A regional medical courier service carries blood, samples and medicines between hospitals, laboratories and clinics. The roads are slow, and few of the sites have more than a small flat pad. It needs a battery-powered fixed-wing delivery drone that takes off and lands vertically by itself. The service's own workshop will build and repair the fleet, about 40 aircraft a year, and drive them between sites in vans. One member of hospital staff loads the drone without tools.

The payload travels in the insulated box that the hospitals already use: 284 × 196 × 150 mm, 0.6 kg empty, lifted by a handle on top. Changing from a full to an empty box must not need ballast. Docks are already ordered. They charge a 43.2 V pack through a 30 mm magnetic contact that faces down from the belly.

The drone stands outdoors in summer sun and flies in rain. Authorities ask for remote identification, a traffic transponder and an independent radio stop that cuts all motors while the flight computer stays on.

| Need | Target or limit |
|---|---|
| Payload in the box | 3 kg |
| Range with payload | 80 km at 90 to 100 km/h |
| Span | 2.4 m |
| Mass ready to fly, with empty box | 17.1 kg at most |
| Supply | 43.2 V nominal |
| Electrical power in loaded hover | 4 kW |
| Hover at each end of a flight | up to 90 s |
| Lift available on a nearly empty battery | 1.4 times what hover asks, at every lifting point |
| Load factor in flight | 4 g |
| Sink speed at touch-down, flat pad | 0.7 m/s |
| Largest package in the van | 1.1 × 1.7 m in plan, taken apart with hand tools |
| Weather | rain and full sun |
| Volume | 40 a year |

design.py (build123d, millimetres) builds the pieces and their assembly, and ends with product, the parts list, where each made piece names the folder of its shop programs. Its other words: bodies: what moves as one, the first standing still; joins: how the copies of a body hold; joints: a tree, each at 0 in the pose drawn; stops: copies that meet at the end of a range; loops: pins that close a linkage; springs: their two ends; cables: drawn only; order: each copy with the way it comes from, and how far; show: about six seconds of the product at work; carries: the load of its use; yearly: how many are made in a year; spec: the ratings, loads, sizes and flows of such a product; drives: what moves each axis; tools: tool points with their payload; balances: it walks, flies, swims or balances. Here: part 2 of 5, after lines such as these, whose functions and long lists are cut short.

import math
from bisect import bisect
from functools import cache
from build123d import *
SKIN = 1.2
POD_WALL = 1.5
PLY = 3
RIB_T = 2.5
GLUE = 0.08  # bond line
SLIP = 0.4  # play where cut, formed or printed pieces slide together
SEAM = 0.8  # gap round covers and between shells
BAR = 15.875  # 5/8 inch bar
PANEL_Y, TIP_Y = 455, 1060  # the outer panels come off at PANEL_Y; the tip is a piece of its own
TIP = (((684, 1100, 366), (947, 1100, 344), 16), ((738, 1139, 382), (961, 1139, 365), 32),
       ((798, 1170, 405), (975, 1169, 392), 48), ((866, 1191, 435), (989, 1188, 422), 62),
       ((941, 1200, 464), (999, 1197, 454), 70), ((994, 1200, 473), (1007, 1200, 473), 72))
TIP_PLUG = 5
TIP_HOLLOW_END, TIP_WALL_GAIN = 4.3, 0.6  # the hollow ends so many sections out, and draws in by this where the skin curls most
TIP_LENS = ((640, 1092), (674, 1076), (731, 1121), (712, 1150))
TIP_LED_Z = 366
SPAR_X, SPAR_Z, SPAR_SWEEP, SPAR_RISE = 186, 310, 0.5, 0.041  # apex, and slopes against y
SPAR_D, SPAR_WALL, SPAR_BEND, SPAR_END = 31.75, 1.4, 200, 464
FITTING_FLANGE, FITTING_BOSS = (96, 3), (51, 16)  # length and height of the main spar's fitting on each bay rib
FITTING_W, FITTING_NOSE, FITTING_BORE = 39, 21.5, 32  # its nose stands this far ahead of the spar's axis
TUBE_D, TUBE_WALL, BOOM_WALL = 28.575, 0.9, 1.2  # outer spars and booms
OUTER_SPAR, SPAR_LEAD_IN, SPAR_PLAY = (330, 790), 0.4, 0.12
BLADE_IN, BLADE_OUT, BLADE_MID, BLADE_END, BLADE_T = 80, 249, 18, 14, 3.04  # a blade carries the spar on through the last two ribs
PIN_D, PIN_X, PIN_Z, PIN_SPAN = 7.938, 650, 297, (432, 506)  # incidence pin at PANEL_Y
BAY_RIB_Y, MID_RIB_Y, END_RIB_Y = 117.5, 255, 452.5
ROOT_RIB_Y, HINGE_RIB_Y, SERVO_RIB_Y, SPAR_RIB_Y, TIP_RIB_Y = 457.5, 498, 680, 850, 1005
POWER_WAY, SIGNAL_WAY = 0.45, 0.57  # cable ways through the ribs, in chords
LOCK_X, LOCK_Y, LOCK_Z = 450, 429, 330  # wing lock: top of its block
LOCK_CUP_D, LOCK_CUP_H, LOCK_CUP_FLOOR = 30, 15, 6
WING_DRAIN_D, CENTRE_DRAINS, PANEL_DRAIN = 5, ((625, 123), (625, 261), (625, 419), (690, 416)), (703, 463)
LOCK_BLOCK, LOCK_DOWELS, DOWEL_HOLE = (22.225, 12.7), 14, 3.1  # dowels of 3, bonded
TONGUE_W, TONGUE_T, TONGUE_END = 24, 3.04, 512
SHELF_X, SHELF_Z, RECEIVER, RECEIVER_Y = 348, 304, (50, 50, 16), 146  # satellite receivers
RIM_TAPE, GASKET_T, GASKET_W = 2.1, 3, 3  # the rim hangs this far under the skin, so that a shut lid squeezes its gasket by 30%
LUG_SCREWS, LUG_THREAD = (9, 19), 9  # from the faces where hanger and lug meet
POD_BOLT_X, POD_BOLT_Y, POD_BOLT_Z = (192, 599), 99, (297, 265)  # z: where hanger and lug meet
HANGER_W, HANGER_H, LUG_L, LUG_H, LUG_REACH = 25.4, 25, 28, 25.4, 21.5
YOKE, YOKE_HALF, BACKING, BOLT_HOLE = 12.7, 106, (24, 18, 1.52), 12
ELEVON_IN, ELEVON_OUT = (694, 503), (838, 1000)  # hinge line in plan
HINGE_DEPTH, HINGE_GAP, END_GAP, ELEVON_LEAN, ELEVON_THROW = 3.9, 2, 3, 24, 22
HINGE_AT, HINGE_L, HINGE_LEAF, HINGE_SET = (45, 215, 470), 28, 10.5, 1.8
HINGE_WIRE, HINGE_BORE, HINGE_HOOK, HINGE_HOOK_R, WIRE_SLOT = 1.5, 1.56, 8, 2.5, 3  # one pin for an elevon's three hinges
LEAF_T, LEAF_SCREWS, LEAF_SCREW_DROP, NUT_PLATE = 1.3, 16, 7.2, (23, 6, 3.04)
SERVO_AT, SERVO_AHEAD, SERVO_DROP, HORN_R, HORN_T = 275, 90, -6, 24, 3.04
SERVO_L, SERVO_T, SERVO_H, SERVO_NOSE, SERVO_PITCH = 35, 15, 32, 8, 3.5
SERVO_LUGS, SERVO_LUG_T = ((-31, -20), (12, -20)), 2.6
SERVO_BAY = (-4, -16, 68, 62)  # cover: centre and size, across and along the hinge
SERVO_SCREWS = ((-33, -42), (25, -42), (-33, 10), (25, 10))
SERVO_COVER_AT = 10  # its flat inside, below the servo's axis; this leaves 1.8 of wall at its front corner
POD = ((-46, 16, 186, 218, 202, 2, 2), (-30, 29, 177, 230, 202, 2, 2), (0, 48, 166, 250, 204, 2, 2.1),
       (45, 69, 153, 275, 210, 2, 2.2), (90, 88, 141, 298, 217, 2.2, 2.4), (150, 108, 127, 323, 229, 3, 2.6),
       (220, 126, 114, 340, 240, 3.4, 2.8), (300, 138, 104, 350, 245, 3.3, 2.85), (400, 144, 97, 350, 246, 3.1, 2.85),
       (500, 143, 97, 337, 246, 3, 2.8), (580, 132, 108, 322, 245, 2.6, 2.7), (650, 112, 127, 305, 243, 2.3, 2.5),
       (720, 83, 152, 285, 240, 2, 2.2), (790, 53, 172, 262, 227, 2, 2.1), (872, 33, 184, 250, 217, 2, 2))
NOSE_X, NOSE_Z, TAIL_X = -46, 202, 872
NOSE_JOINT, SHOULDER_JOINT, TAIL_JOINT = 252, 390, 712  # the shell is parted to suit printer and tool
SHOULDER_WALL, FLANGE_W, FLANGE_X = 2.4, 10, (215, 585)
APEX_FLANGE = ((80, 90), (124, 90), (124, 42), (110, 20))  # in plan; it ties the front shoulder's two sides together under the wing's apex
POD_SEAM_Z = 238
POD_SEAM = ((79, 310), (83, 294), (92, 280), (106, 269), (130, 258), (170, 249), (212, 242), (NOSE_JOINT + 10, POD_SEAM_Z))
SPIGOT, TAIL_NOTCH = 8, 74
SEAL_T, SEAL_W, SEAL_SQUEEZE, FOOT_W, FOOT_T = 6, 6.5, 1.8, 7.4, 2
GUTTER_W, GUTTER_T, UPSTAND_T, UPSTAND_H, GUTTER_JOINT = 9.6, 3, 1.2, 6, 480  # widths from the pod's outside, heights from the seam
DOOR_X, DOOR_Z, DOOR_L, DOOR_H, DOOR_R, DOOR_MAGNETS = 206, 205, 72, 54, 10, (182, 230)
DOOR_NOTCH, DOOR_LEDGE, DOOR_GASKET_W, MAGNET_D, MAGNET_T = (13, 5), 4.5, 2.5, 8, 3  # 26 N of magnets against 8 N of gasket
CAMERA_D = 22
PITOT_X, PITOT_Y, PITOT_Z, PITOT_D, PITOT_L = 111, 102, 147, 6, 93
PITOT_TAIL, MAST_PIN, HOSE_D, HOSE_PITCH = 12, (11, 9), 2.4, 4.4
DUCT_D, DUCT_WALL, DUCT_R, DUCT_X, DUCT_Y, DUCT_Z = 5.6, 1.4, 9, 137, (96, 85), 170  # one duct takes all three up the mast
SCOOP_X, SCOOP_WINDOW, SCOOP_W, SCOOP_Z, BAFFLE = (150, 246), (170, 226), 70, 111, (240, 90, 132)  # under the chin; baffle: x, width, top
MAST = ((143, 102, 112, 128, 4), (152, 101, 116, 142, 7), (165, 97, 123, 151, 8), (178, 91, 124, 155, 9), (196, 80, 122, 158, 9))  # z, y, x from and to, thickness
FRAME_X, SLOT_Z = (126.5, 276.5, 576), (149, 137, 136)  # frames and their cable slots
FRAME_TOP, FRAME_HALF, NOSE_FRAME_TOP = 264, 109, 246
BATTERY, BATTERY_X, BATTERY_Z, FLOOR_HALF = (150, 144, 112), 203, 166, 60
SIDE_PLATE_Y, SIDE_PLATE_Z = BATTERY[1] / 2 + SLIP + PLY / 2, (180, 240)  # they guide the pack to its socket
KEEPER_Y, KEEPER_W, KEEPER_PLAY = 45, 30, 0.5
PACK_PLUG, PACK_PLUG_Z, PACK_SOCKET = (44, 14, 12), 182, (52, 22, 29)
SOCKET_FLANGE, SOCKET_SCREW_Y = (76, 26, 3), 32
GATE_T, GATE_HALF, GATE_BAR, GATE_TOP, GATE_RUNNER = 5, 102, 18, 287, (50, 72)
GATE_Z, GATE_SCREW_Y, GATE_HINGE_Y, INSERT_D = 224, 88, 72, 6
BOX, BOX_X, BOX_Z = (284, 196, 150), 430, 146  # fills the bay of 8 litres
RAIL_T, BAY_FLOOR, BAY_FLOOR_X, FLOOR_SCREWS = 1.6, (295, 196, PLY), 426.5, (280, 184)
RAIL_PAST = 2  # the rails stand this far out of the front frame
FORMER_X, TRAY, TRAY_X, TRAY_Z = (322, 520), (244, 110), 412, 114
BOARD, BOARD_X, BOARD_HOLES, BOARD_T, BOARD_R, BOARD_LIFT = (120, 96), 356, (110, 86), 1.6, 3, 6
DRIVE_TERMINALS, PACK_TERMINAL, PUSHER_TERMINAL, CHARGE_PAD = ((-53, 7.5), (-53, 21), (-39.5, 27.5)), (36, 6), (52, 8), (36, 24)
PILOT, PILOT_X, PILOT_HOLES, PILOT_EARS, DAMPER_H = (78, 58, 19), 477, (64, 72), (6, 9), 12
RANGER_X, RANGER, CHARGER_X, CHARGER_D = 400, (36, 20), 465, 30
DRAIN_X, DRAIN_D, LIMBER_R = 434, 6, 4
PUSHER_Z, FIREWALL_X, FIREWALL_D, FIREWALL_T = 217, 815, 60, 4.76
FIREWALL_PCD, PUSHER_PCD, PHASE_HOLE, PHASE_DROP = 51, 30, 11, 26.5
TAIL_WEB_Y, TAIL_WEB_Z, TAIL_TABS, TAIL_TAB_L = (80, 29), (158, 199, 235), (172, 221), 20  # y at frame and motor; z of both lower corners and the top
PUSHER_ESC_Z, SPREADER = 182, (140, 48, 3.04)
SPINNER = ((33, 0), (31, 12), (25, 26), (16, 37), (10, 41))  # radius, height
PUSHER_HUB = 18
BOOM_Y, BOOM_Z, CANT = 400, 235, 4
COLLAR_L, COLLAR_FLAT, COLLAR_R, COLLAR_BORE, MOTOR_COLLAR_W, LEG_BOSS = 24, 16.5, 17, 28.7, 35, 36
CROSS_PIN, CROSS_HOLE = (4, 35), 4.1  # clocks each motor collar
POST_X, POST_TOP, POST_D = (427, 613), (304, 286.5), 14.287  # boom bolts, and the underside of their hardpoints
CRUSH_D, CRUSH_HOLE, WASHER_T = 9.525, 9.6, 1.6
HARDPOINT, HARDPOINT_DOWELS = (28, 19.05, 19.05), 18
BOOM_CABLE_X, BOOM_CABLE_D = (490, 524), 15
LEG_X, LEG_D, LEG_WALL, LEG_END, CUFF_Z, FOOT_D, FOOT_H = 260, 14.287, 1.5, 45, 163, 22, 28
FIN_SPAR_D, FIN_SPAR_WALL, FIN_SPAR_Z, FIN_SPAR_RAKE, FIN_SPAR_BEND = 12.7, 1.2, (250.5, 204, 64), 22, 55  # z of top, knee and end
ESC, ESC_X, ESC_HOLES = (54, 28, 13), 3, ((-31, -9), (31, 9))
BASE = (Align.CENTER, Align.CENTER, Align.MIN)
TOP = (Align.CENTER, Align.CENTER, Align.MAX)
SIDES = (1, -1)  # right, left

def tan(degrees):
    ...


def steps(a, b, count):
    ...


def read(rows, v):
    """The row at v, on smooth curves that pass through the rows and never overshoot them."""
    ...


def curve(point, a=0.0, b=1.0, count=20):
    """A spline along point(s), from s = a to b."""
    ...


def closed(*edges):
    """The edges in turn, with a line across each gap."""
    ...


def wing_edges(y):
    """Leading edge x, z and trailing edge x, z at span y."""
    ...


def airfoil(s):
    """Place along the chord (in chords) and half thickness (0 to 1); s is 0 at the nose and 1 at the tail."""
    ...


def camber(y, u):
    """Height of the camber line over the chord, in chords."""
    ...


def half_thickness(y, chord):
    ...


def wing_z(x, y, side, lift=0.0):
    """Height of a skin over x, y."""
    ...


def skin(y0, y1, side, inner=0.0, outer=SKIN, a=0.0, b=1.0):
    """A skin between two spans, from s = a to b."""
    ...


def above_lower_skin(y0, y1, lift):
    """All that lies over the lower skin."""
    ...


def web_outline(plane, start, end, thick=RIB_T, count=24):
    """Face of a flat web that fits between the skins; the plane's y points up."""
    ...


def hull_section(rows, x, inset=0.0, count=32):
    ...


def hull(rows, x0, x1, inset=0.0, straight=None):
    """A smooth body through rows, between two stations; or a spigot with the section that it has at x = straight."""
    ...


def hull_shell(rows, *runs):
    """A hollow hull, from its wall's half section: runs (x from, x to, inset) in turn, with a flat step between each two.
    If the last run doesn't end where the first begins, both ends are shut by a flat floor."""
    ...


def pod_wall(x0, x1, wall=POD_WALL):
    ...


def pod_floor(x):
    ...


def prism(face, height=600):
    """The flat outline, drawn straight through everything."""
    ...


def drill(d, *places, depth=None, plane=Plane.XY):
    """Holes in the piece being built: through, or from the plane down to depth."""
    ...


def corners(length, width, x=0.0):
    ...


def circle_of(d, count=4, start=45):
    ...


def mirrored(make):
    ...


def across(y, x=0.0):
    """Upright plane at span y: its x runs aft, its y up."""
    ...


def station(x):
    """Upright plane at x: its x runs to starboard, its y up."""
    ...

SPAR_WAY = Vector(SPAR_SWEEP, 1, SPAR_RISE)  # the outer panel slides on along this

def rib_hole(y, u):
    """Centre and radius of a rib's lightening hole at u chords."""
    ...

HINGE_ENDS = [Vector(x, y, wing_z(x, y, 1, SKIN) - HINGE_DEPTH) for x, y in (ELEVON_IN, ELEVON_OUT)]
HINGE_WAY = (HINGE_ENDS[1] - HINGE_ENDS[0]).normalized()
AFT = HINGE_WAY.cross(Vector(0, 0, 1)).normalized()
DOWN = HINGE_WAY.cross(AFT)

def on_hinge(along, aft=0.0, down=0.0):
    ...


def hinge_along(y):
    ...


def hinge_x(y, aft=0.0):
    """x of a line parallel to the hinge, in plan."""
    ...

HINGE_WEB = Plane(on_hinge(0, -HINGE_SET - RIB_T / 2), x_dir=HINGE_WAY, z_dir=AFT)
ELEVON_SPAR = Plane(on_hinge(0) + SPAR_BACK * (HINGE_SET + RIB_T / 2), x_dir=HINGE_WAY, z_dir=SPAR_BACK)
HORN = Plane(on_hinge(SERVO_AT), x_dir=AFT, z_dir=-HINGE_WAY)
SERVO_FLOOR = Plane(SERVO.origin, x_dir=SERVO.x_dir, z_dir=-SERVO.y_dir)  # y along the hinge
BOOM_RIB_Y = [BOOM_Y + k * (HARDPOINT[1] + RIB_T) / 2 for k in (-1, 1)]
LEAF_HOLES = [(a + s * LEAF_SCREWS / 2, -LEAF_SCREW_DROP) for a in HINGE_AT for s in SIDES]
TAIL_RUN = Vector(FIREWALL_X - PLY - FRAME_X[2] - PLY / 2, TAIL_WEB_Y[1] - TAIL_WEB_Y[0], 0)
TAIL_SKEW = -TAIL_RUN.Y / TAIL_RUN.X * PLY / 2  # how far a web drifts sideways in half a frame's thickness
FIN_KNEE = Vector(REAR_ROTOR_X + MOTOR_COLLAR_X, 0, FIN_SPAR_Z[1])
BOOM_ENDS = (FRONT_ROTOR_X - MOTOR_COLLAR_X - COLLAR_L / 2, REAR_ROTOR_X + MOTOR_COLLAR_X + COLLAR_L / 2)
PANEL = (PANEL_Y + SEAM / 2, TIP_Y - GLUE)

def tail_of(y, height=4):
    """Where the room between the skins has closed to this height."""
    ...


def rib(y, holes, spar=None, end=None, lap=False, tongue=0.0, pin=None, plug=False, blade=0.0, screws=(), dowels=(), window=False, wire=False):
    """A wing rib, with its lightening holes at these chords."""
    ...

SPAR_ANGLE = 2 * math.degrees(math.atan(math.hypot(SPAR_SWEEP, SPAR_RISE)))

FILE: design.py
def make_spar_fitting():
    """The spar's bend turns the wing's bending into torque, which this passes to the bay rib. Its boss is bonded on the spar, and its flange
    to the rib."""
    with BuildPart() as piece:
        for length, height in (FITTING_FLANGE, FITTING_BOSS):
            with BuildSketch():
                with Locations((length / 2 - FITTING_NOSE, 0)):
                    SlotOverall(length, FITTING_W)
            extrude(amount=height)
        drill(FITTING_BORE, (0, 0), plane=Plane.XY.rotated((0, SPAR_ANGLE / 2, 0)))
    return piece.part


def make_hardpoint():
    """Takes a boom bolt."""
    with BuildPart() as piece:
        Box(*HARDPOINT, align=BASE)
        drill(6, (0, 0))
        drill(DOWEL_HOLE, *[(s * HARDPOINT_DOWELS / 2, HARDPOINT[2] / 2) for s in SIDES], plane=Plane.XZ)
    return piece.part


LOCK_BLOCK_Y = (BOOM_RIB_Y[1] + RIB_T / 2 - LOCK_Y, END_RIB_Y - RIB_T / 2 - LOCK_Y)


def make_lock_block():
    with BuildPart() as piece:
        with Locations((sum(LOCK_BLOCK_Y) / 2, 0, 0)):
            Box(LOCK_BLOCK_Y[1] - LOCK_BLOCK_Y[0], *LOCK_BLOCK, align=TOP)
        drill(6, (0, 0))
        drill(DOWEL_HOLE, *[(s * LOCK_DOWELS / 2, -LOCK_BLOCK[1] / 2) for s in SIDES], plane=station(0))
    return piece.part


LOCK_CUP_RECESS, LOCK_CUP_FOOT, LOCK_CUP_TAPER = 20, 20, 8
LOCK_DIMPLES, LOCK_DIMPLE_D, LOCK_DIMPLE_DEPTH = circle_of(25), 2.5, 3


def make_lock_cup():
    """Lies flush in the wing and clamps the outer panel's tongue."""
    with BuildPart() as piece:
        with BuildSketch(Plane.XZ):
            Polygon((3.3, 0), (LOCK_CUP_FOOT / 2, 0), (LOCK_CUP_D / 2, LOCK_CUP_TAPER), (LOCK_CUP_D / 2, LOCK_CUP_H - 0.5),
                    (LOCK_CUP_D / 2 - 0.5, LOCK_CUP_H), (LOCK_CUP_RECESS / 2, LOCK_CUP_H), (LOCK_CUP_RECESS / 2, LOCK_CUP_FLOOR), (3.3, LOCK_CUP_FLOOR), align=None)
        revolve(axis=Axis.Z)
        drill(LOCK_DIMPLE_D, *LOCK_DIMPLES, depth=LOCK_DIMPLE_DEPTH, plane=Plane.XY.offset(LOCK_CUP_H))
    return piece.part


HANGER_REACH = BAY_RIB_Y - RIB_T / 2 - POD_BOLT_Y


def make_pod_hanger():
    """Screwed to the bay rib."""
    with BuildPart() as piece:
        with Locations((HANGER_REACH - HANGER_W / 2, 0, 0)):
            Box(HANGER_W, BAR, HANGER_H, align=BASE)
        drill(5.5, (0, 0))
        drill(4, *[(0, z) for z in LUG_SCREWS], depth=LUG_THREAD + 3, plane=station(HANGER_REACH))
    return piece.part


BACKING_HOLES = [(z - sum(LUG_SCREWS) / 2, 0) for z in LUG_SCREWS]


def make_backing_plate():
    """Spreads two screws' grip over a rib or frame."""
    with BuildPart() as piece:
        with BuildSketch():
            RectangleRounded(*BACKING[:2], 3)
        extrude(amount=BACKING[2])
        drill(4.5, *BACKING_HOLES)
    return piece.part


def make_receiver_shelf():
    with BuildPart() as piece:
        with BuildSketch():
            Rectangle(RECEIVER[0] - 4, MID_RIB_Y - BAY_RIB_Y - RIB_T)
            with Locations((0, 6), (0, 42)):
                Circle(14, mode=Mode.SUBTRACT)
        extrude(amount=RIB_T / 2, both=True)
    return piece.part


# ================================================================ outer panels
def lower_setback(y):
    """The elevon's lower skin begins this far behind the hinge, so that it can swing down."""
    depth = HINGE_ENDS[0].Z + (y - ELEVON_IN[1]) * HINGE_WAY.Z / HINGE_WAY.Y - wing_z(hinge_x(y), y, -1, SKIN)
    return HINGE_SET + depth * tan(ELEVON_LEAN)


def elevon_outline(y0, y1, aft0, aft1, radius=0.0):
    with BuildSketch() as plan:
        Polygon((hinge_x(y0, aft0), y0), (1000, y0), (1000, y1), (hinge_x(y1, aft1), y1), align=None)
        if radius:
            fillet(plan.vertices(), radius)
    return plan.sketch


ELEVON_Y = (ELEVON_IN[1] + END_GAP / 2, ELEVON_OUT[1] - END_GAP / 2)
ELEVON_RIB_Y = (ELEVON_Y[0] + 2, ELEVON_Y[1] - 4)


def servo_bay(grow=0.0):
    x, along, length, width = SERVO_BAY
    centre = SERVO_FLOOR.from_local_coords((x, along, -SERVO_COVER_AT))
    with BuildSketch(Plane((centre.X, centre.Y, 0), x_dir=AFT, z_dir=(0, 0, 1))) as plan:
        RectangleRounded(length + 2 * grow, width + 2 * grow, 5 + grow)
    return plan.sketch


def panel_skin(side):
    with BuildPart() as piece:
        add(skin(*PANEL, side))
        cutout = elevon_outline(ELEVON_IN[1] - END_GAP / 2, ELEVON_OUT[1] + END_GAP / 2, -HINGE_GAP / 2, -HINGE_GAP / 2, 1.7)
        add(prism(cutout), mode=Mode.SUBTRACT)
        if side < 0:
            add(prism(servo_bay(0.5)), mode=Mode.SUBTRACT)
            drill(WING_DRAIN_D, PANEL_DRAIN)
    return piece.part


def make_right_upper_skin():
    return panel_skin(1)


def make_right_lower_skin():
    return panel_skin(-1)


def make_left_upper_skin():
    return mirrored(make_right_upper_skin)


def make_left_lower_skin():
    return mirrored(make_right_lower_skin)


def make_root_rib():
    return rib(ROOT_RIB_Y, (0.1, POWER_WAY), SPAR_D + SLIP, tongue=TONGUE_T + 0.2, pin=PIN_D, plug=True, wire=True)


def make_hinge_rib():
    return rib(HINGE_RIB_Y, (0.1, POWER_WAY, SIGNAL_WAY), TUBE_D, tongue=TONGUE_T + 0.2, pin=PIN_D, wire=True)


def make_servo_rib():
    return rib(SERVO_RIB_Y, (0.11, POWER_WAY, SIGNAL_WAY), TUBE_D + SPAR_PLAY, end=hinge_x(SERVO_RIB_Y - RIB_T / 2, -HINGE_SET - RIB_T - GLUE))


def make_spar_rib():
    return rib(SPAR_RIB_Y, (0.12, POWER_WAY, SIGNAL_WAY), end=hinge_x(SPAR_RIB_Y - RIB_T / 2, -HINGE_SET - RIB_T - GLUE), blade=BLADE_MID)


def make_tip_rib():
    return rib(TIP_RIB_Y, (0.16, POWER_WAY, SIGNAL_WAY), blade=BLADE_END)


def tube(d, wall, length):
    with BuildPart() as piece:
        with BuildSketch():
            Circle(d / 2)
            if wall:
                Circle(d / 2 - wall, mode=Mode.SUBTRACT)
        extrude(amount=length)
    return piece.part


OUTER_SPAR_L = round((OUTER_SPAR[1] - OUTER_SPAR[0]) * SPAR_WAY.length)
PIN_L = round((PIN_SPAN[1] - PIN_SPAN[0]) * SPAR_WAY.length)


def make_outer_spar():
    """Slides into the main spar."""
    with BuildPart() as piece:
        add(tube(TUBE_D, TUBE_WALL, OUTER_SPAR_L))
        chamfer(piece.faces().sort_by(Axis.Z)[0].outer_wire().edges(), SPAR_LEAD_IN)
    return piece.part


def make_spar_blade():
    """Bonded on edge in the outer spar's end, where the wing grows too thin for the tube."""
    root = round(math.sqrt((TUBE_D / 2 - TUBE_WALL) ** 2 - (BLADE_T / 2) ** 2) - 0.05, 2)
    edge = ((-BLADE_IN, root - 1), (4 - BLADE_IN, root), (0, root), (55, BLADE_MID / 2), (80, BLADE_MID / 2),
            (BLADE_OUT - 24, BLADE_END / 2), (BLADE_OUT, BLADE_END / 2))
    with BuildPart() as piece:
        with BuildSketch():
            Polygon(*[(x, -y) for x, y in edge], *edge[::-1], align=None)
        extrude(amount=BLADE_T / 2, both=True)
    return piece.part


def make_incidence_pin():
    with BuildPart() as piece:
        Cylinder(PIN_D / 2, PIN_L, align=BASE)
        chamfer(piece.edges().filter_by(GeomType.CIRCLE), 1)
    return piece.part


def make_lock_tongue():
    length = (TONGUE_END - LOCK_Y) * math.hypot(1, SPAR_SWEEP)
    with BuildPart() as piece:
        with BuildSketch():
            with Locations((length / 2, 0)):
                SlotCenterToCenter(length, TONGUE_W)
            Circle(3.3, mode=Mode.SUBTRACT)
        extrude(amount=TONGUE_T / 2, both=True)
    return piece.part


def between_ribs(plane, y0, y1):
    """How far along the plane a web runs that butts against ribs at two spans."""
    spots = [plane.from_local_coords((0, v, w)).Y for v in (2, -16) for w in (-RIB_T / 2, RIB_T / 2)]
    return (y0 + RIB_T / 2 - min(spots)) / plane.x_dir.Y, (y1 - RIB_T / 2 - max(spots)) / plane.x_dir.Y


def web(plane, start, end):
    with BuildPart() as piece:
        with BuildSketch():
            add(web_outline(plane, start, end))
        extrude(amount=RIB_T / 2, both=True)
        drill(2.4, *LEAF_HOLES)
    return piece.part


NUT_PLATE_HOLES = [(s * LEAF_SCREWS / 2, 0) for s in SIDES]


def make_hinge_nut_plate():
    """Bonded behind the web."""
    with BuildPart() as piece:
        with BuildSketch():
            RectangleRounded(*NUT_PLATE[:2], 1.5)
        extrude(amount=NUT_PLATE[2])
        drill(2, *NUT_PLATE_HOLES)
    return piece.part


HINGE_PIN_START = hinge_along((END_RIB_Y + ROOT_RIB_Y - DOWN.Y * HINGE_HOOK) / 2)
HINGE_PIN_L = round(HINGE_AT[-1] + HINGE_L - HINGE_PIN_START)


def make_hinge_pin():
    """Slides through all three hinges from the panel's root, by hand. With the panel on, its hook is shut in between root rib and end rib."""
    with BuildPart() as piece:
        with BuildLine() as path:
            FilletPolyline((0, 0, HINGE_PIN_L), (0, 0, 0), (HINGE_HOOK, 0, 0), radius=HINGE_HOOK_R)
        with BuildSketch(Plane.XY.offset(HINGE_PIN_L)):
            Circle(HINGE_WIRE / 2)
        sweep(path=path.line)
        chamfer(piece.faces().sort_by(Axis.Z)[-1].edges(), HINGE_WIRE / 3)
    return piece.part


def make_hinge_web():
    """Closes the wing ahead of the elevon."""
    return web(HINGE_WEB, *between_ribs(HINGE_WEB, HINGE_RIB_Y, TIP_RIB_Y))


def make_elevon_spar():
    return web(ELEVON_SPAR, *between_ribs(ELEVON_SPAR, ELEVON_Y[0] - RIB_T / 2, ELEVON_Y[1] + RIB_T / 2))


def behind_spar(plane, thick):
    """Face of an elevon rib in that plane: between the skins, from the spar's back to the trailing edge."""
    y = plane.origin.Y
    start, end = (plane.to_local_coords(Vector(x, y, plane.origin.Z)).X for x in (hinge_x(y), tail_of(y, 3.5)))
    back = ELEVON_SPAR.offset(RIB_T / 2 + GLUE)
    reach = lambda v: max(-back.to_local_coords(plane.from_local_coords((0, v, w))).Z for w in (-thick / 2, thick / 2)) / plane.x_dir.dot(back.z_dir)
    level = plane.to_local_coords(Vector(hinge_x(y), y, wing_z(hinge_x(y), y, 1))).Y
    with BuildSketch() as face:
        add(web_outline(plane, start - 2, end - 6, thick))
        Polygon(*[(reach(v), v) for v in (level - 40, level + 10)], (start - 30, level + 10), (start - 30, level - 40), align=None, mode=Mode.SUBTRACT)
    return face.sketch


def elevon_rib(y):
    with BuildPart() as piece:
        extrude(behind_spar(across(y), RIB_T), amount=RIB_T / 2, both=True)
    return piece.part


def make_inner_elevon_rib():
    return elevon_rib(ELEVON_RIB_Y[0])


def make_outer_elevon_rib():
    return elevon_rib(ELEVON_RIB_Y[1])


HORN_ROOT = (13, 27)  # where it passes the lower skin, behind the hinge


def make_elevon_horn():
    """A rib of the elevon with an arm through its lower skin."""
    root = behind_spar(HORN, HORN_T)
    with BuildPart() as piece:
        with BuildSketch():
            add(root)
            with Locations((0, -HORN_R)):
                Circle(5)
            Polygon((HORN_ROOT[0], -8), (HORN_ROOT[0], -18), (0, -HORN_R + 5), (0, -HORN_R - 5), (HORN_ROOT[1], -19), (HORN_ROOT[1], -8), align=None)
        extrude(amount=HORN_T / 2, both=True)
        drill(3, (0, -HORN_R))
    return piece.part


def elevon_skin(side):
    setbacks = [HINGE_GAP / 2 if side > 0 else lower_setback(y) for y in ELEVON_Y]
    slot = on_hinge(SERVO_AT, sum(HORN_ROOT) / 2, 15)
    with BuildPart() as piece:
        add(skin(*PANEL, side))
        add(prism(elevon_outline(*ELEVON_Y, *setbacks)), mode=Mode.INTERSECT)
        if side < 0:
            with BuildSketch(Plane((slot.X, slot.Y, 0), x_dir=AFT, z_dir=(0, 0, 1))):
                with Locations((-6, 0)):
                    SlotOverall(HORN_ROOT[1] - HORN_ROOT[0] + 18, HORN_T + 1.5)
            extrude(amount=400, mode=Mode.SUBTRACT)
    return piece.part


def make_right_elevon_top():
    return elevon_skin(1)


def make_right_elevon_bottom():
    return elevon_skin(-1)


def make_left_elevon_top():
    return mirrored(make_right_elevon_top)


def make_left_elevon_bottom():
    return mirrored(make_right_elevon_bottom)


SERVO_COVER_SEAT = 1.4
SERVO_SPAN = (SERVO_RIB_Y + 20, SPAR_RIB_Y)


@cache
def make_right_servo_frame():
    """Bonded to the lower skin."""
    x, along, length, width = SERVO_BAY
    with BuildPart() as piece:
        with BuildSketch(Plane.XY.offset(SERVO_T / 2 + 2)):
            with Locations((x, along)):
                RectangleRounded(length + 12, width + 12, 6)
        extrude(amount=-40)
        add(above_lower_skin(*SERVO_SPAN, -GLUE).transform_shape(SERVO_FLOOR.forward_transform), mode=Mode.INTERSECT)
        with BuildSketch(Plane.XY.offset(-SERVO_COVER_AT)):  # the cover's ledge
            with Locations((x, along)):
                RectangleRounded(length + 2, width + 2, 6)
        extrude(amount=-20, mode=Mode.SUBTRACT)
        with BuildSketch(Plane.XY.offset(SERVO_T / 2 + 0.3)):
            with Locations((x, along)):
                RectangleRounded(length + 2, width + 2, 6)
            with Locations(*[(a + math.copysign(2, a), b + math.copysign(2, b)) for a, b in SERVO_SCREWS]):
                Rectangle(14, 14, mode=Mode.SUBTRACT)
            with Locations(*[(a + math.copysign(b, a), c) for (a, c), b in zip(SERVO_LUGS, (3, 8))]):
                Rectangle(13, 10, mode=Mode.SUBTRACT)
            with Locations((SERVO_LUGS[1][0] + 0.5, SERVO_LUGS[1][1])):
                Rectangle(8, 10, mode=Mode.SUBTRACT)
        extrude(amount=-30, mode=Mode.SUBTRACT)
        with BuildSketch(Plane.XY.offset(SERVO_LUG_T / 2)):  # seats of the servo's lugs
            with Locations((x, SERVO_LUGS[0][1])):
                Rectangle(length + 2, 12)
        extrude(amount=-30, mode=Mode.SUBTRACT)
        drill(1.8, *SERVO_LUGS)
        drill(1.8, *SERVO_SCREWS)
        with Locations((-12, along - width / 2, -SERVO_COVER_AT / 2)):  # the lead's way
            Box(8, 20, SERVO_COVER_AT + 12, mode=Mode.SUBTRACT)
    return piece.part


@cache
def make_right_servo_cover():
    x, along, length, width = SERVO_BAY
    with BuildPart() as piece:
        with BuildSketch(Plane.XY.offset(-SERVO_COVER_AT)):
            with Locations((x, along)):
                RectangleRounded(length, width, 5)
            with Locations((0, 1)):
                SlotOverall(34, 8, mode=Mode.SUBTRACT)
        extrude(amount=-15)
        add(above_lower_skin(*SERVO_SPAN, SKIN).transform_shape(SERVO_FLOOR.forward_transform), mode=Mode.INTERSECT)
        drill(2.5, *SERVO_SCREWS)
        drill(5, *SERVO_SCREWS, depth=10, plane=Plane.XY.offset(-SERVO_COVER_AT - SERVO_COVER_SEAT))
    return piece.part


def make_left_servo_frame():
    return mirrored(make_right_servo_frame)


def make_left_servo_cover():
    return mirrored(make_right_servo_cover)


@cache
def tip_body(inside=False):
    """The upturned tip; its hollow ends short of the point and of the trailing edge."""
    x0, z0, x1, z1 = wing_edges(TIP_Y)
    rows = ((0, x0, TIP_Y, z0, x1, TIP_Y, z1, 0), *((k + 1, *le, *te, roll) for k, (le, te, roll) in enumerate(TIP)))

    def section(k):
        *ends, roll = read(rows, k)
        le, te = Vector(ends[:3]), Vector(ends[3:])
        chord, up = te - le, Vector(0, -math.sin(math.radians(roll)), math.cos(math.radians(roll)))

        def point(side, s):
            u, half = airfoil(s)
            half *= half_thickness(TIP_Y, chord.X)
            if inside:
                half = 0.96 * half - TIP_WALL_GAIN * (k / TIP_HOLLOW_END) ** 3 * math.tanh(s * 14)
                return le + chord * (0.012 + 0.012 * k + u * (0.988 - 0.012 * k)) + up * (camber(TIP_Y, u) * chord.X + side * half)
            return le + chord * u + up * (camber(TIP_Y, u) * chord.X + side * (half + SKIN * math.tanh(s * 14))) - chord.normalized() * SKIN * math.exp(-(s * 14) ** 2)
        reach = 0.93 if inside else 1
        return closed(curve(lambda s: point(-1, s), reach, 0, 14), curve(lambda s: point(1, s), 0, reach, 14))
    return Solid.make_loft([section(k) for k in (steps(0.06, TIP_HOLLOW_END, 9) if inside else steps(0, len(TIP), 14))])


def tip_lens_plan(grow=0.0):
    with BuildSketch() as plan:
        Polygon(*TIP_LENS, align=None)
        fillet(plan.vertices(), 12)
        if grow:
            offset(amount=grow)
    return plan.sketch


TIP_LED_WAY = Vector(TIP_LENS[1][1] - TIP_LENS[2][1], TIP_LENS[2][0] - TIP_LENS[1][0], 0).normalized()
TIP_LED_AT = Plane(((TIP_LENS[1][0] + TIP_LENS[2][0]) / 2, (TIP_LENS[1][1] + TIP_LENS[2][1]) / 2, TIP_LED_Z), x_dir=(0, 0, 1), z_dir=TIP_LED_WAY)
TIP_BED = Plane((wing_edges(TIP_Y)[0], TIP_Y, 350), x_dir=(-0.94, 0.27, 0.21), z_dir=(0.29, 0.95, 0.06))  # as it stands in the printer


def hollow_tip():
    plug = across(TIP_Y - TIP_PLUG / 2)
    with BuildPart() as piece:
        add(tip_body())
        with BuildSketch(plug):
            add(web_outline(plug, wing_edges(TIP_Y)[0] + 6, tail_of(TIP_Y), TIP_PLUG))
        extrude(amount=TIP_PLUG / 2, both=True)
        add(tip_body(inside=True), mode=Mode.SUBTRACT)
        for centre, radius in (rib_hole(TIP_Y, u) for u in steps(0.16, 0.64, 6)):
            drill(2 * radius + 6, (centre.X, centre.Z), depth=TIP_PLUG + 5, plane=across(TIP_Y - TIP_PLUG))
        add(prism(tip_lens_plan(GLUE)), mode=Mode.SUBTRACT)
    return piece.part


@cache
def make_right_tip():
    with BuildPart() as piece:
        add(hollow_tip().transform_shape(TIP_BED.forward_transform))
    return piece.part


@cache
def make_right_tip_lens():
    with BuildPart() as piece:
        add(tip_body())
        add(prism(tip_lens_plan()), mode=Mode.INTERSECT)
        add(Solid.make_cylinder(1.55, 5.5, TIP_LED_AT), mode=Mode.SUBTRACT)
    return piece.part


def make_left_tip():
    return mirrored(make_right_tip)


def make_left_tip_lens():
    return mirrored(make_right_tip_lens)

# ================================================================ pod
def seam_line(shift):
    """The pod's seam from the side, moved up and aft by shift."""
    seam = Edge.make_spline([Vector(x, 0, z) for x, z in POD_SEAM], [Vector(0.1, 0, -1).normalized(), Vector(1, 0, 0)], scale=False)
    points = [seam @ t + (seam % t).cross(Vector(0, 1, 0)) * shift for t in steps(0, 1, 30)]
    return Edge.make_spline(points, [seam % 0, seam % 1], scale=False)


def beside_seam(shift, above):
    """All that lies over the shifted seam, or under it."""
    with BuildLine() as side:
        seam = seam_line(shift)
        add(seam)
        start, end = seam @ 0, seam @ 1
        round_back = [(900, 0, 420), (start.X, 0, 420)] if above else [(900, 0, 0), (-100, 0, 0), (-100, 0, start.Z)]
        Polyline(end, (900, 0, end.Z), *round_back, start)
    return prism(Face(side.wire()))


def along_seam(x0, x1, outer, inner, low, high):
    """A strip round the pod's inside: between two insets from its outside, and two heights over its seam."""
    with BuildLine() as side:
        under, over = seam_line(low), seam_line(high)
        add([under, over])
        Line(under @ 0, over @ 0)
        Polyline(under @ 1, (900, 0, POD_SEAM_Z + low), (900, 0, POD_SEAM_Z + high), over @ 1)
    with BuildPart() as strip:
        add(hull_shell(POD, (x0, x1, outer), (x1, x0, inner)))
        add(prism(Face(side.wire())), mode=Mode.INTERSECT)
    return strip.part


SEAL_SEAT = SEAM + SEAL_SQUEEZE - SEAL_T
GUTTER_Z, SEAM_START = POD_SEAM_Z + SEAL_SEAT - GUTTER_T, POD_SEAM[0][0] - 8


def gutter(x0, x1, outer):
    """A shelf for the seal, and an upstand behind it that rain would have to climb."""
    with BuildPart() as piece:
        add(along_seam(x0, x1, outer, GUTTER_W, SEAL_SEAT - GUTTER_T, UPSTAND_H))
        add(along_seam(x0 - 4, x1 + 4, -2, GUTTER_W - UPSTAND_T, SEAL_SEAT, UPSTAND_H + 4), mode=Mode.SUBTRACT)
    return piece.part


def door_outline(grow=0.0, notch=False):
    with BuildSketch(Plane.XZ.offset(60)) as side:
        with Locations((DOOR_X, DOOR_Z)):
            RectangleRounded(DOOR_L + 2 * grow, DOOR_H + 2 * grow, DOOR_R + grow)
        if notch:  # for a finger
            with Locations((DOOR_X + 2, DOOR_Z + DOOR_H / 2)):
                Ellipse(DOOR_NOTCH[0] - grow, DOOR_NOTCH[1] - grow, mode=Mode.SUBTRACT)
    return Solid.extrude(side.sketch.face(), (0, -100, 0))


def door_layer(outer, inner, plan, *openings):
    """A layer in the pod's wall at the door, between two insets."""
    x0, x1 = DOOR_X - 48, DOOR_X + 48
    with BuildPart() as piece:
        add(hull_shell(POD, (x0, x1, outer), (x1, x0, inner)))
        add(plan, mode=Mode.INTERSECT)
        for opening in openings:
            add(opening, mode=Mode.SUBTRACT)
    return piece.part


DOOR_SEAT = SHOULDER_WALL + RIM_TAPE


def mast_pin(side):
    return Plane((DUCT_X, side * DUCT_Y[0], DUCT_Z), x_dir=(1, 0, 0), z_dir=(0, -side, 0))


def mast_spigot(side, start, end, grow=0.0):
    with BuildSketch(mast_pin(side).offset(start)) as section:
        SlotOverall(MAST_PIN[0] + 2 * grow, MAST_PIN[1] + 2 * grow)
    return Solid.extrude(section.sketch.face(), mast_pin(side).z_dir * (end - start))


def scoop_duct(x0, x1, inset=0.0):
    with BuildSketch(station(x0)) as section:
        with Locations((0, SCOOP_Z + inset)):
            RectangleRounded(SCOOP_W - 2 * inset, 30, 6 - inset, align=(Align.CENTER, Align.MIN))
    return Solid.extrude(section.sketch.face(), (x1 - x0, 0, 0))


NOSE_END = NOSE_JOINT - SEAM / 2
BELLY = (NOSE_JOINT + SEAM / 2, TAIL_JOINT - SEAM / 2)
LIP = (POD_WALL + GLUE, 2 * POD_WALL)  # nose and tail cone reach into the belly


def make_nose():
    with BuildPart() as piece:
        add(hull_shell(POD, (NOSE_X, NOSE_END, 0.0), (NOSE_END, NOSE_END + SPIGOT, LIP[0], BELLY[0]),
                       (NOSE_END + SPIGOT, NOSE_END - 2, LIP[1], BELLY[0]), (NOSE_END - 2, NOSE_X + 5, POD_WALL)))
        add(beside_seam(0, False), mode=Mode.INTERSECT)
        with Locations((NOSE_END, 0, GUTTER_Z - GLUE)):
            Box(20, 300, 20, align=(Align.MIN, Align.CENTER, Align.MIN), mode=Mode.SUBTRACT)
        add(gutter(SEAM_START - 8, NOSE_END, POD_WALL / 2) - above_lower_skin(-176, 176, SKIN + SHOULDER_WALL + SEAM))
        add(door_outline(SEAM), mode=Mode.SUBTRACT)
        recess = door_layer(-1, DOOR_SEAT, door_outline(SEAM + 0.2))  # the ledge for the door's gasket
        add(door_layer(POD_WALL / 3, DOOR_SEAT + POD_WALL, door_outline(SEAM + 2), door_outline(-DOOR_LEDGE, notch=True), recess))
        drill(CAMERA_D + 0.2, (0, NOSE_Z), depth=12, plane=station(NOSE_X + 10))
        add([mast_spigot(side, -10, 20, 0.1) for side in SIDES], mode=Mode.SUBTRACT)
        # A scoop takes in the cooling air
        room = hull(POD, SCOOP_X[0] - 14, NOSE_JOINT + 12, POD_WALL / 2)
        add(scoop_duct(*SCOOP_X) - room - scoop_duct(SCOOP_X[0] - 1, SCOOP_WINDOW[0] + 1, POD_WALL))
        add(scoop_duct(*SCOOP_WINDOW, POD_WALL), mode=Mode.SUBTRACT)
        with Locations((BAFFLE[0], 0, BAFFLE[2])):
            baffle = Box(POD_WALL, BAFFLE[1], 40, align=TOP, mode=Mode.PRIVATE)
        add(baffle & room)
        drill(4, (SCOOP_WINDOW[1] - 4, 0), depth=10, plane=Plane.XY.offset(SCOOP_Z + 5))
    return piece.part


DOOR_POST_Y = SIDE_PLATE_Y + PLY / 2


def make_side_door():
    """Gives on to the master switch and the arming plug; two magnets draw it on to its gasket."""
    with BuildPart() as piece:
        with BuildSketch(Plane.XZ.offset(DOOR_POST_Y)):
            with Locations(*[(x, DOOR_Z) for x in DOOR_MAGNETS]):
                Circle(MAGNET_D / 2 + 1.3)
        extrude(amount=70)
        add(hull(POD, DOOR_X - 48, DOOR_X + 48, POD_WALL / 2), mode=Mode.INTERSECT)
        add(door_layer(0.0, SHOULDER_WALL, door_outline(notch=True)))
        drill(MAGNET_D + 0.1, *[(x, DOOR_Z) for x in DOOR_MAGNETS], depth=MAGNET_T + 1, plane=Plane.XZ.offset(DOOR_POST_Y + MAGNET_T))
    return piece.part


def make_belly():
    with BuildPart() as piece:
        add(pod_wall(*BELLY))
        with Locations((0, 0, POD_SEAM_Z)):
            Box(2000, 400, 200, align=BASE, mode=Mode.SUBTRACT)
        with BuildSketch():  # range finder, charging contact and drain
            with Locations((RANGER_X, 0)):
                RectangleRounded(RANGER[0] + 0.2, RANGER[1] + 0.2, 4.1)
            with Locations((CHARGER_X, 0)):
                Circle(CHARGER_D / 2 + 0.1)
            with Locations((DRAIN_X, 0)):  # rain runs out at the keel's lowest point
                Circle(DRAIN_D / 2)
        extrude(amount=150, mode=Mode.SUBTRACT)
    return piece.part


def belly_gutter(x0, x1):
    """Bonded inside the belly's rim, which it keeps straight between the frames."""
    with BuildPart() as piece:
        add(gutter(x0, x1, POD_WALL + 1.5 * GLUE))
        split(bisect_by=Plane.XZ, keep=Keep.BOTTOM)
    return piece.part


@cache
def make_right_front_gutter():
    return belly_gutter(NOSE_END + GLUE, GUTTER_JOINT)


@cache
def make_right_rear_gutter():
    return belly_gutter(GUTTER_JOINT + GLUE, BELLY[1])


def make_left_front_gutter():
    return mirrored(make_right_front_gutter)


def make_left_rear_gutter():
    return mirrored(make_right_rear_gutter)


def shoulder(x0, x1):
    """The pod's wall between its seam and the wing, to which its flange is bonded. Its foot presses on the seal."""
    a, b = max(x0, FLANGE_X[0]), min(x1, FLANGE_X[1])
    with BuildPart() as piece:
        if x1 <= SHOULDER_JOINT:
            with BuildSketch():
                Polygon(*APEX_FLANGE, *[(x, -y) for x, y in APEX_FLANGE[::-1]], align=None)
            extrude(amount=400, both=True)
            add(hull(POD, x0, a, SHOULDER_WALL / 2), mode=Mode.INTERSECT)
        add(hull_shell(POD, (a, b, SHOULDER_WALL / 2), (b, a, FLANGE_W)))
        add(above_lower_skin(-176, 176, SKIN + GLUE + SHOULDER_WALL), mode=Mode.INTERSECT)
        add(pod_wall(x0, x1, SHOULDER_WALL))
        add(along_seam(x0, x1, SHOULDER_WALL / 3, FOOT_W, -FOOT_T, SEAM + FOOT_T))
        add(beside_seam(SEAM, True), mode=Mode.INTERSECT)
        if x1 > SHOULDER_JOINT:
            with Locations((0, TAIL_NOTCH, 0)):
                Box(2000, 400, 1000, align=(Align.CENTER, Align.MAX, Align.CENTER), mode=Mode.SUBTRACT)
        add(above_lower_skin(-176, 176, SKIN + GLUE).translate((-3 * GLUE, 0, 0)), mode=Mode.SUBTRACT)
    return piece.part


def make_front_shoulder():
    return shoulder(SEAM_START, SHOULDER_JOINT)


@cache
def make_right_shoulder():
    return shoulder(SHOULDER_JOINT, BELLY[1])


def make_left_shoulder():
    return mirrored(make_right_shoulder)


TAIL_START = TAIL_JOINT + SEAM / 2


def make_tail_cone():
    """A fairing: it slides on over the motor, which the tail webs carry."""
    under_wing = [(wing_edges(y)[2] + SEAM, y) for y in steps(-TAIL_NOTCH, TAIL_NOTCH, 12)]
    with BuildPart() as piece:
        add(hull_shell(POD, (TAIL_X, TAIL_START + 2, POD_WALL), (TAIL_START + 2, TAIL_START - SPIGOT, LIP[1], BELLY[1]),
                       (TAIL_START - SPIGOT, TAIL_START, LIP[0], BELLY[1]), (TAIL_START, TAIL_X, 0.0)))
        with Locations((TAIL_START + 0.2, 0, GUTTER_Z - GLUE)):
            Box(20, 300, 100, align=(Align.MAX, Align.CENTER, Align.MIN), mode=Mode.SUBTRACT)
        with BuildSketch(Plane.XY.offset(POD_SEAM_Z + 10)):
            with BuildLine():
                edge = Spline(*under_wing)
                Polyline(edge @ 1, (TAIL_JOINT - 20, TAIL_NOTCH), (TAIL_JOINT - 20, -TAIL_NOTCH), edge @ 0)
            make_face()
        extrude(amount=100, mode=Mode.SUBTRACT)
    return piece.part


def mast_duct():
    """From the probe's tail, up the mast and into the nose."""
    with BuildLine() as path:
        FilletPolyline((PITOT_X + PITOT_TAIL, PITOT_Y, PITOT_Z), (DUCT_X, PITOT_Y, PITOT_Z), *[(DUCT_X, y, DUCT_Z) for y in DUCT_Y], radius=DUCT_R)
    return path.wire()


@cache
def make_right_pitot_mast():
    """Hoses and lead are put on the probe at the bench, and threaded through the duct from ahead; the probe follows, up to the step."""
    def section(z, y, x0, x1, thick):
        return Wire.make_ellipse((x1 - x0) / 2, thick / 2, Plane(((x0 + x1) / 2, y, z)))
    duct, tail = mast_duct(), station(PITOT_X + PITOT_TAIL)
    with BuildPart() as piece:
        add(Solid.make_loft([section(*row) for row in MAST]))
        with BuildSketch(tail), Locations((PITOT_Y, PITOT_Z)):
            Circle(DUCT_D / 2 + DUCT_WALL)
        sweep(path=duct)
        add(hull(POD, 104, 184, -GLUE), mode=Mode.SUBTRACT)
        add(mast_spigot(1, 0, 10))
        with BuildSketch(station(PITOT_X)), Locations((PITOT_Y, PITOT_Z)):
            Circle(PITOT_D / 2 + 1.6)
        extrude(amount=PITOT_TAIL + 2)
        with BuildSketch(tail), Locations((PITOT_Y, PITOT_Z)):
            Circle(DUCT_D / 2)
        sweep(path=duct, mode=Mode.SUBTRACT)
        drill(PITOT_D + 0.1, (PITOT_Y, PITOT_Z), depth=PITOT_TAIL + 1, plane=tail)
    return piece.part


def make_left_pitot_mast():
    return mirrored(make_right_pitot_mast)


def pod_outline(x, top):
    """Face of a frame at x that fits inside the pod, up to the height top."""
    tight = x + math.copysign(PLY / 2, x - 430)
    section = hull_section(POD, tight, POD_WALL + GLUE).transform_shape(station(tight).forward_transform)
    with BuildSketch() as face:
        add(Face(section))
        with Locations((0, top)):
            Rectangle(400, 300, align=(Align.CENTER, Align.MIN), mode=Mode.SUBTRACT)
        with Locations((0, pod_floor(tight) + POD_WALL)):  # lets water run along the keel
            Circle(LIMBER_R, mode=Mode.SUBTRACT)
    return face.sketch


TAB_L = 24
TAIL_SLOT = PLY + 2 * TAIL_SKEW + SLIP
SIDE_TAB_Z = sum(SIDE_PLATE_Z) / 2
FLOOR_Z = BATTERY_Z - PLY / 2
RAIL_Y = BOX[1] / 2 + 0.3 + RAIL_T  # outside of the rails


def battery_box_slots():
    with Locations(*[(s * SIDE_PLATE_Y, SIDE_TAB_Z) for s in SIDES]):
        Rectangle(PLY + 0.2, TAB_L + 0.2, mode=Mode.SUBTRACT)
    with Locations(*[(s * FLOOR_HALF / 2, FLOOR_Z) for s in SIDES]):
        Rectangle(TAB_L + 0.2, PLY + 0.2, mode=Mode.SUBTRACT)


def bay_frame(x):
    """Face of a frame at one end of the payload bay, with the slots for the rails."""
    with BuildSketch() as face:
        add(pod_outline(x, GUTTER_Z - GLUE))
        with Locations((0, FRAME_TOP)):
            RectangleRounded(2 * FRAME_HALF, 60, 3, align=(Align.CENTER, Align.MAX))
        for s in SIDES:
            y0, y1, z0, z1 = RAIL_Y - BAR - 0.1, RAIL_Y + 0.1, BOX_Z - RAIL_T - 0.1, BOX_Z - RAIL_T + BAR + 0.1
            slot = [(y0, z0), (y1, z0), (y1, z1), (y1 - 3.2, z1), (y1 - 3.2, z0 + 3.2), (y0, z0 + 3.2)]
            Polygon(*[(s * y, z) for y, z in slot[::s]], align=None, mode=Mode.SUBTRACT)
    return face.sketch


def make_nose_frame():
    with BuildPart() as piece:
        with BuildSketch():
            add(pod_outline(FRAME_X[0], NOSE_FRAME_TOP))
            battery_box_slots()
            with Locations((0, SLOT_Z[0])):
                SlotOverall(78, 18, mode=Mode.SUBTRACT)
            with Locations((0, PACK_PLUG_Z)):
                RectangleRounded(PACK_SOCKET[0] + SLIP, PACK_SOCKET[1] + SLIP, 2, mode=Mode.SUBTRACT)
        extrude(amount=PLY / 2, both=True)
        drill(3.4, *[(s * SOCKET_SCREW_Y, PACK_PLUG_Z) for s in SIDES])
    return piece.part


def make_front_frame():
    """Open above the battery's floor: the pack slides aft on to the lowered gate, and is lifted out through the hatch."""
    with BuildPart() as piece:
        with BuildSketch():
            add(bay_frame(FRAME_X[1]))
            battery_box_slots()
            with Locations((0, SLOT_Z[1])):
                SlotOverall(116, 30, mode=Mode.SUBTRACT)
            with Locations((0, BATTERY_Z - SLIP)):
                Rectangle(2 * SIDE_PLATE_Y - PLY, 200, align=(Align.CENTER, Align.MIN), mode=Mode.SUBTRACT)
            with Locations(*[(s * 97, 190) for s in SIDES]):  # cooling air
                Circle(13, mode=Mode.SUBTRACT)
        extrude(amount=PLY / 2, both=True)
        drill(INSERT_D + 0.1, *[(s * GATE_SCREW_Y, GATE_Z) for s in SIDES])
    return piece.part


def make_rear_frame():
    with BuildPart() as piece:
        with BuildSketch():
            add(bay_frame(FRAME_X[2]))
            with Locations((0, SLOT_Z[2])):
                SlotOverall(104, 26, mode=Mode.SUBTRACT)
            with Locations(*[(s * 104, 196) for s in SIDES]):  # cooling air
                Circle(14, mode=Mode.SUBTRACT)
            with Locations(*[(s * (TAIL_WEB_Y[0] + TAIL_SKEW), z) for s in SIDES for z in TAIL_TABS]):
                Rectangle(TAIL_SLOT, TAIL_TAB_L + 0.2, mode=Mode.SUBTRACT)
        extrude(amount=PLY / 2, both=True)
        drill(4.5, *[(s * POD_BOLT_Y, POD_BOLT_Z[1] - z) for s in SIDES for z in LUG_SCREWS])
        drill(3.4, *[(y, PUSHER_ESC_Z + z) for y, z in ESC_HOLES])
    return piece.part


BATTERY_BOX = (FRAME_X[0] + PLY / 2, FRAME_X[1] - PLY / 2)


def make_side_plate():
    """A wall of the battery box."""
    x0, x1 = BATTERY_BOX
    with BuildPart() as piece:
        with BuildSketch():
            with Locations(((x0 + x1) / 2, SIDE_TAB_Z)):
                Rectangle(x1 - x0, SIDE_PLATE_Z[1] - SIDE_PLATE_Z[0])
                Rectangle(x1 - x0 + 2 * PLY, TAB_L)
            x, top = POD_BOLT_X[0], POD_BOLT_Z[0] + 10
            Polygon((x - 34, SIDE_TAB_Z), (x + 40, SIDE_TAB_Z), (x + 11, top), (x - 12, top), align=None)
            with Locations((x, POD_BOLT_Z[0] - YOKE / 2)):
                Rectangle(YOKE + 0.2, YOKE + 0.2, mode=Mode.SUBTRACT)
        extrude(amount=PLY / 2, both=True)
        drill(MAGNET_D + 0.1, *[(x, DOOR_Z) for x in DOOR_MAGNETS])
    return piece.part


def make_pod_yoke():
    """Passes through both side plates and takes the front pod bolts, so that no plywood is pried."""
    with BuildPart() as piece:
        Box(YOKE, 2 * YOKE_HALF, YOKE, align=TOP)
        drill(5, *[(0, s * POD_BOLT_Y) for s in SIDES])
    return piece.part


GATE_HEEL = BOX_Z - RAIL_T + BAR  # the top of the rails


def make_battery_gate():
    """Keeps the pack in its socket. Unscrewed, it folds aft on to the rails, 0.7 under the battery's floor, and its two runners carry the pack
    over the electrics: 54 N bend it by 0.7."""
    with BuildPart() as piece:
        with BuildSketch() as face:
            with Locations(*[(0, z) for z in (GATE_HEEL + GATE_BAR / 2, GATE_Z, GATE_TOP - GATE_BAR / 2)]):
                Rectangle(2 * GATE_HALF, GATE_BAR)
            with Locations(*[(s * sum(GATE_RUNNER) / 2, (GATE_HEEL + GATE_TOP) / 2) for s in SIDES]):
                Rectangle(GATE_RUNNER[1] - GATE_RUNNER[0], GATE_TOP - GATE_HEEL)
            fillet(face.vertices(), 2)
        extrude(amount=GATE_T)
        drill(4.5, *[(s * GATE_SCREW_Y, GATE_Z) for s in SIDES])
    return piece.part


def make_battery_keeper():
    """Bonded under the yoke. It stands clear of the pack, and meets it only in a gust or a hard landing."""
    with BuildPart() as piece:
        Box(YOKE, KEEPER_W, POD_BOLT_Z[0] - YOKE - BATTERY_Z - BATTERY[2] - KEEPER_PLAY, align=TOP)
        chamfer(piece.edges().filter_by(Axis.Y).group_by(Axis.Z)[0], 2)
    return piece.part


def make_battery_floor():
    """With the pack out, its window gives on to the main switch and the airspeed sensors."""
    x0, x1 = BATTERY_BOX
    with BuildPart() as piece:
        with BuildSketch():
            with Locations(((x0 + x1) / 2, 0)):
                Rectangle(x1 - x0, 2 * FLOOR_HALF)
                with Locations(*[(0, s * FLOOR_HALF / 2) for s in SIDES]):
                    Rectangle(x1 - x0 + 2 * PLY, TAB_L)
            with Locations((x0 + 33, 0)):
                RectangleRounded(44, 64, 8, mode=Mode.SUBTRACT)
        extrude(amount=PLY / 2, both=True)
    return piece.part


def former(x):
    """Carries the avionics tray."""
    with BuildPart() as piece:
        extrude(pod_outline(x, TRAY_Z), amount=PLY / 2, both=True)
    return piece.part


def make_front_former():
    return former(FORMER_X[0])


def make_rear_former():
    return former(FORMER_X[1])


BOARD_POSTS, PILOT_POSTS = corners(*BOARD_HOLES, BOARD_X), corners(*PILOT_HOLES, PILOT_X)


def make_avionics_tray():
    with BuildPart() as piece:
        with BuildSketch():
            with Locations((TRAY_X, 0)):
                RectangleRounded(*TRAY, 8)
            with Locations((BOARD_X + 12, 0)):
                RectangleRounded(90, 60, 12, mode=Mode.SUBTRACT)
            with Locations((PILOT_X - 4, 0)):
                RectangleRounded(62, 50, 12, mode=Mode.SUBTRACT)
        extrude(amount=PLY / 2, both=True)
        drill(INSERT_D + 0.1, *BOARD_POSTS)
        drill(3.4, *PILOT_POSTS)
    return piece.part


RAIL_L = 2 * (BOX_X - FRAME_X[1] + PLY / 2 + RAIL_PAST)
FLOOR_POSTS = corners(*FLOOR_SCREWS, BOX_X)
RAIL_HOLES = [(RAIL_Y - y, BOX_X - x) for x, y in FLOOR_POSTS if y > 0]


def make_payload_rail():
    """Its pilot holes lie evenly about its middle, so that it fits the port side end for end."""
    with BuildPart() as piece:
        with BuildSketch():
            Polygon((0, 0), (BAR, 0), (BAR, RAIL_T), (RAIL_T, RAIL_T), (RAIL_T, BAR), (0, BAR), align=None)
        extrude(amount=RAIL_L / 2, both=True)
        drill(1.8, *RAIL_HOLES, plane=Plane.XZ)
    return piece.part


def make_bay_floor():
    """Keeps fingers, buckles and spills off the electrics."""
    with BuildPart() as piece:
        with BuildSketch():
            with Locations((BAY_FLOOR_X, 0)):
                RectangleRounded(*BAY_FLOOR[:2], 3)
            with Locations((BAY_FLOOR_X + BAY_FLOOR[0] / 2, 0)):  # a notch to lift it by
                RectangleRounded(30, 84, 6, mode=Mode.SUBTRACT)
        extrude(amount=BAY_FLOOR[2])
        drill(2.6, *FLOOR_POSTS)
    return piece.part


def make_pod_lug():
    """Screwed to the rear frame."""
    with BuildPart() as piece:
        with Locations((LUG_L / 2 - LUG_REACH, 0, 0)):
            Box(LUG_L, BAR, LUG_H, align=TOP)
        drill(5, (0, 0))
        drill(4, *[(0, -z) for z in LUG_SCREWS], depth=LUG_THREAD + 3, plane=station(-LUG_REACH + LUG_THREAD + 3))
    return piece.part


def make_heat_spreader():
    """Under the pusher's controller, which works for the whole flight."""
    with BuildPart() as piece:
        with BuildSketch():
            RectangleRounded(*SPREADER[:2], 6)
        extrude(amount=SPREADER[2])
        drill(3.4, *ESC_HOLES)
    return piece.part


def make_tail_web():
    """Two of these, in a V, carry the pusher from the rear frame."""
    (low, high, top), start, end = TAIL_WEB_Z, TAIL_SKEW + 0.02, TAIL_RUN.length - TAIL_SKEW - 0.02
    with BuildPart() as piece:
        with BuildSketch():
            Polygon((start, low), (end, high), (end, top), (start, top), align=None)
            with Locations(*[(0, z) for z in TAIL_TABS], (TAIL_RUN.length, PUSHER_Z)):
                Rectangle(2 * PLY - SLIP, TAIL_TAB_L)
            for along, z, radius in ((34, 192, 19), (82, 195, 14), (124, 198, 11), (166, 211, 14), (206, 214, 11)):
                with Locations((along, z)):
                    Circle(radius, mode=Mode.SUBTRACT)
        extrude(amount=PLY / 2, both=True)
    return piece.part


def make_firewall():
    with BuildPart() as piece:
        with BuildSketch():
            Circle(FIREWALL_D / 2)
            with Locations((0, -PHASE_DROP)):
                Circle(PHASE_HOLE / 2 + 4)
        extrude(amount=-FIREWALL_T)
        drill(12, (0, 0))
        drill(PHASE_HOLE, (0, -PHASE_DROP))  # the phase leads pass outside the motor's base
        drill(4.5, *circle_of(PUSHER_PCD))
        drill(3, *circle_of(FIREWALL_PCD))
    return piece.part


def make_heat_shield():
    """Joins the tail webs and takes the firewall. Its three arms centre the tail cone, and the cooling air passes between them."""
    with BuildPart() as piece:
        with BuildSketch():
            Circle(FIREWALL_D / 2 + 1)
            Rectangle(120, TAIL_TAB_L + 12)
            Rectangle(12, 60, align=(Align.CENTER, Align.MIN))
            add(pod_outline(FIREWALL_X - PLY / 2, FRAME_TOP).moved(Pos(0, -PUSHER_Z)), mode=Mode.INTERSECT)
            Circle(PUSHER_PCD / 2 + 4.5, mode=Mode.SUBTRACT)
            Rectangle(PHASE_HOLE + 2, 60, align=(Align.CENTER, Align.MAX), mode=Mode.SUBTRACT)
            with Locations(*[(s * (TAIL_WEB_Y[1] - TAIL_SKEW), 0) for s in SIDES]):
                Rectangle(TAIL_SLOT, TAIL_TAB_L + 0.2, mode=Mode.SUBTRACT)
        extrude(amount=-PLY)
        drill(3.4, *circle_of(FIREWALL_PCD))
    return piece.part


SPINNER_SEAT = 4


def make_spinner():
    """The propeller's yoke turns it by its slots, so its screw carries no torque."""
    height = SPINNER[-1][1]
    with BuildPart() as piece:
        with BuildSketch(Plane.XZ):
            with BuildLine():
                outside = Spline(*SPINNER)
                inside = Spline(*[(r - 1.6 * math.hypot(1, z / 28), z) for r, z in SPINNER[:3]], (SPINNER[-1][0] + 1, height - 5))
                Polyline(outside @ 1, (SPINNER[-1][0] - 1, height), (SPINNER[-1][0] - 1, PUSHER_HUB + SPINNER_SEAT), (2.25, PUSHER_HUB + SPINNER_SEAT),
                         (2.25, PUSHER_HUB), (5, PUSHER_HUB), (SPINNER[-1][0] + 1, PUSHER_HUB + SPINNER_SEAT + 1), inside @ 1)
                Line(inside @ 0, outside @ 0)
            make_face()
        revolve(axis=Axis.Z)
        with BuildSketch(Plane.YZ.offset(13), Plane.YZ.offset(-43)):  # the blades' roots pass here
            RectangleRounded(17, 2 * PUSHER_HUB + 2, 2)
        extrude(amount=30, mode=Mode.SUBTRACT)
        drill(3, *circle_of(13))
    return piece.part


def make_power_board():
    """Distributes the battery to the five controllers, and makes the servo and avionics rails."""
    with BuildPart() as piece:
        with BuildSketch():
            RectangleRounded(*BOARD, BOARD_R)
            with Locations(*corners(*BOARD_HOLES)):
                Circle(1.6, mode=Mode.SUBTRACT)
            with Locations(*[(CHARGE_PAD[0], s * CHARGE_PAD[1]) for s in SIDES]):
                Circle(1.3, mode=Mode.SUBTRACT)
        extrude(amount=BOARD_T)
    return piece.part


# ================================================================ booms
BOOM_L = BOOM_ENDS[1] - BOOM_ENDS[0]
CROSS_PIN_X = (BOOM_ENDS[0] + COLLAR_L / 2, BOOM_ENDS[1] - COLLAR_L / 2)


def make_boom_tube():
    """Inside the fairings."""
    with BuildPart() as piece:
        with BuildSketch(station(BOOM_ENDS[0])):
            Circle(TUBE_D / 2)
            Circle(TUBE_D / 2 - BOOM_WALL, mode=Mode.SUBTRACT)
        extrude(amount=BOOM_L)
        drill(CRUSH_HOLE, *[(x, 0) for x in POST_X])
        drill(BOOM_CABLE_D, *[(x, 0) for x in BOOM_CABLE_X], depth=TUBE_D / 2, plane=Plane.XY.offset(TUBE_D / 2 + 1))
        drill(CROSS_HOLE, *[(x, 0) for x in CROSS_PIN_X], plane=Plane.XZ)
        drill(FIN_SPAR_D + 0.1, (FIN_KNEE.X, 0))
        drill(DOWEL_HOLE, (LEG_X, 0), depth=TUBE_D)
    return piece.part


def ring_with_pad(half, top):
    """Outline of a collar: round below, with straight flanks up to a flat pad."""
    reach = math.hypot(half, top)
    touch = math.atan2(top, half) - math.acos(COLLAR_R / reach)
    y, z = COLLAR_R * math.cos(touch), COLLAR_R * math.sin(touch)
    with BuildSketch() as face:
        with BuildLine():
            Polyline((y, z), (half, top), (-half, top), (-y, z))
            ThreePointArc((-y, z), (0, -COLLAR_R), (y, z))
        make_face()
        Circle(COLLAR_BORE / 2, mode=Mode.SUBTRACT)
    return face.sketch


PAD = Plane((0, 0, 0), x_dir=(1, 0, 0), z_dir=(0, 1, 0))  # a collar's pad faces +y; the tube runs along z
COLLAR_THREAD = 6
LEVEL, PLUMB = Vector(1, tan(CANT), 0).normalized(), Vector(-tan(CANT), 1, 0).normalized()  # in a motor collar
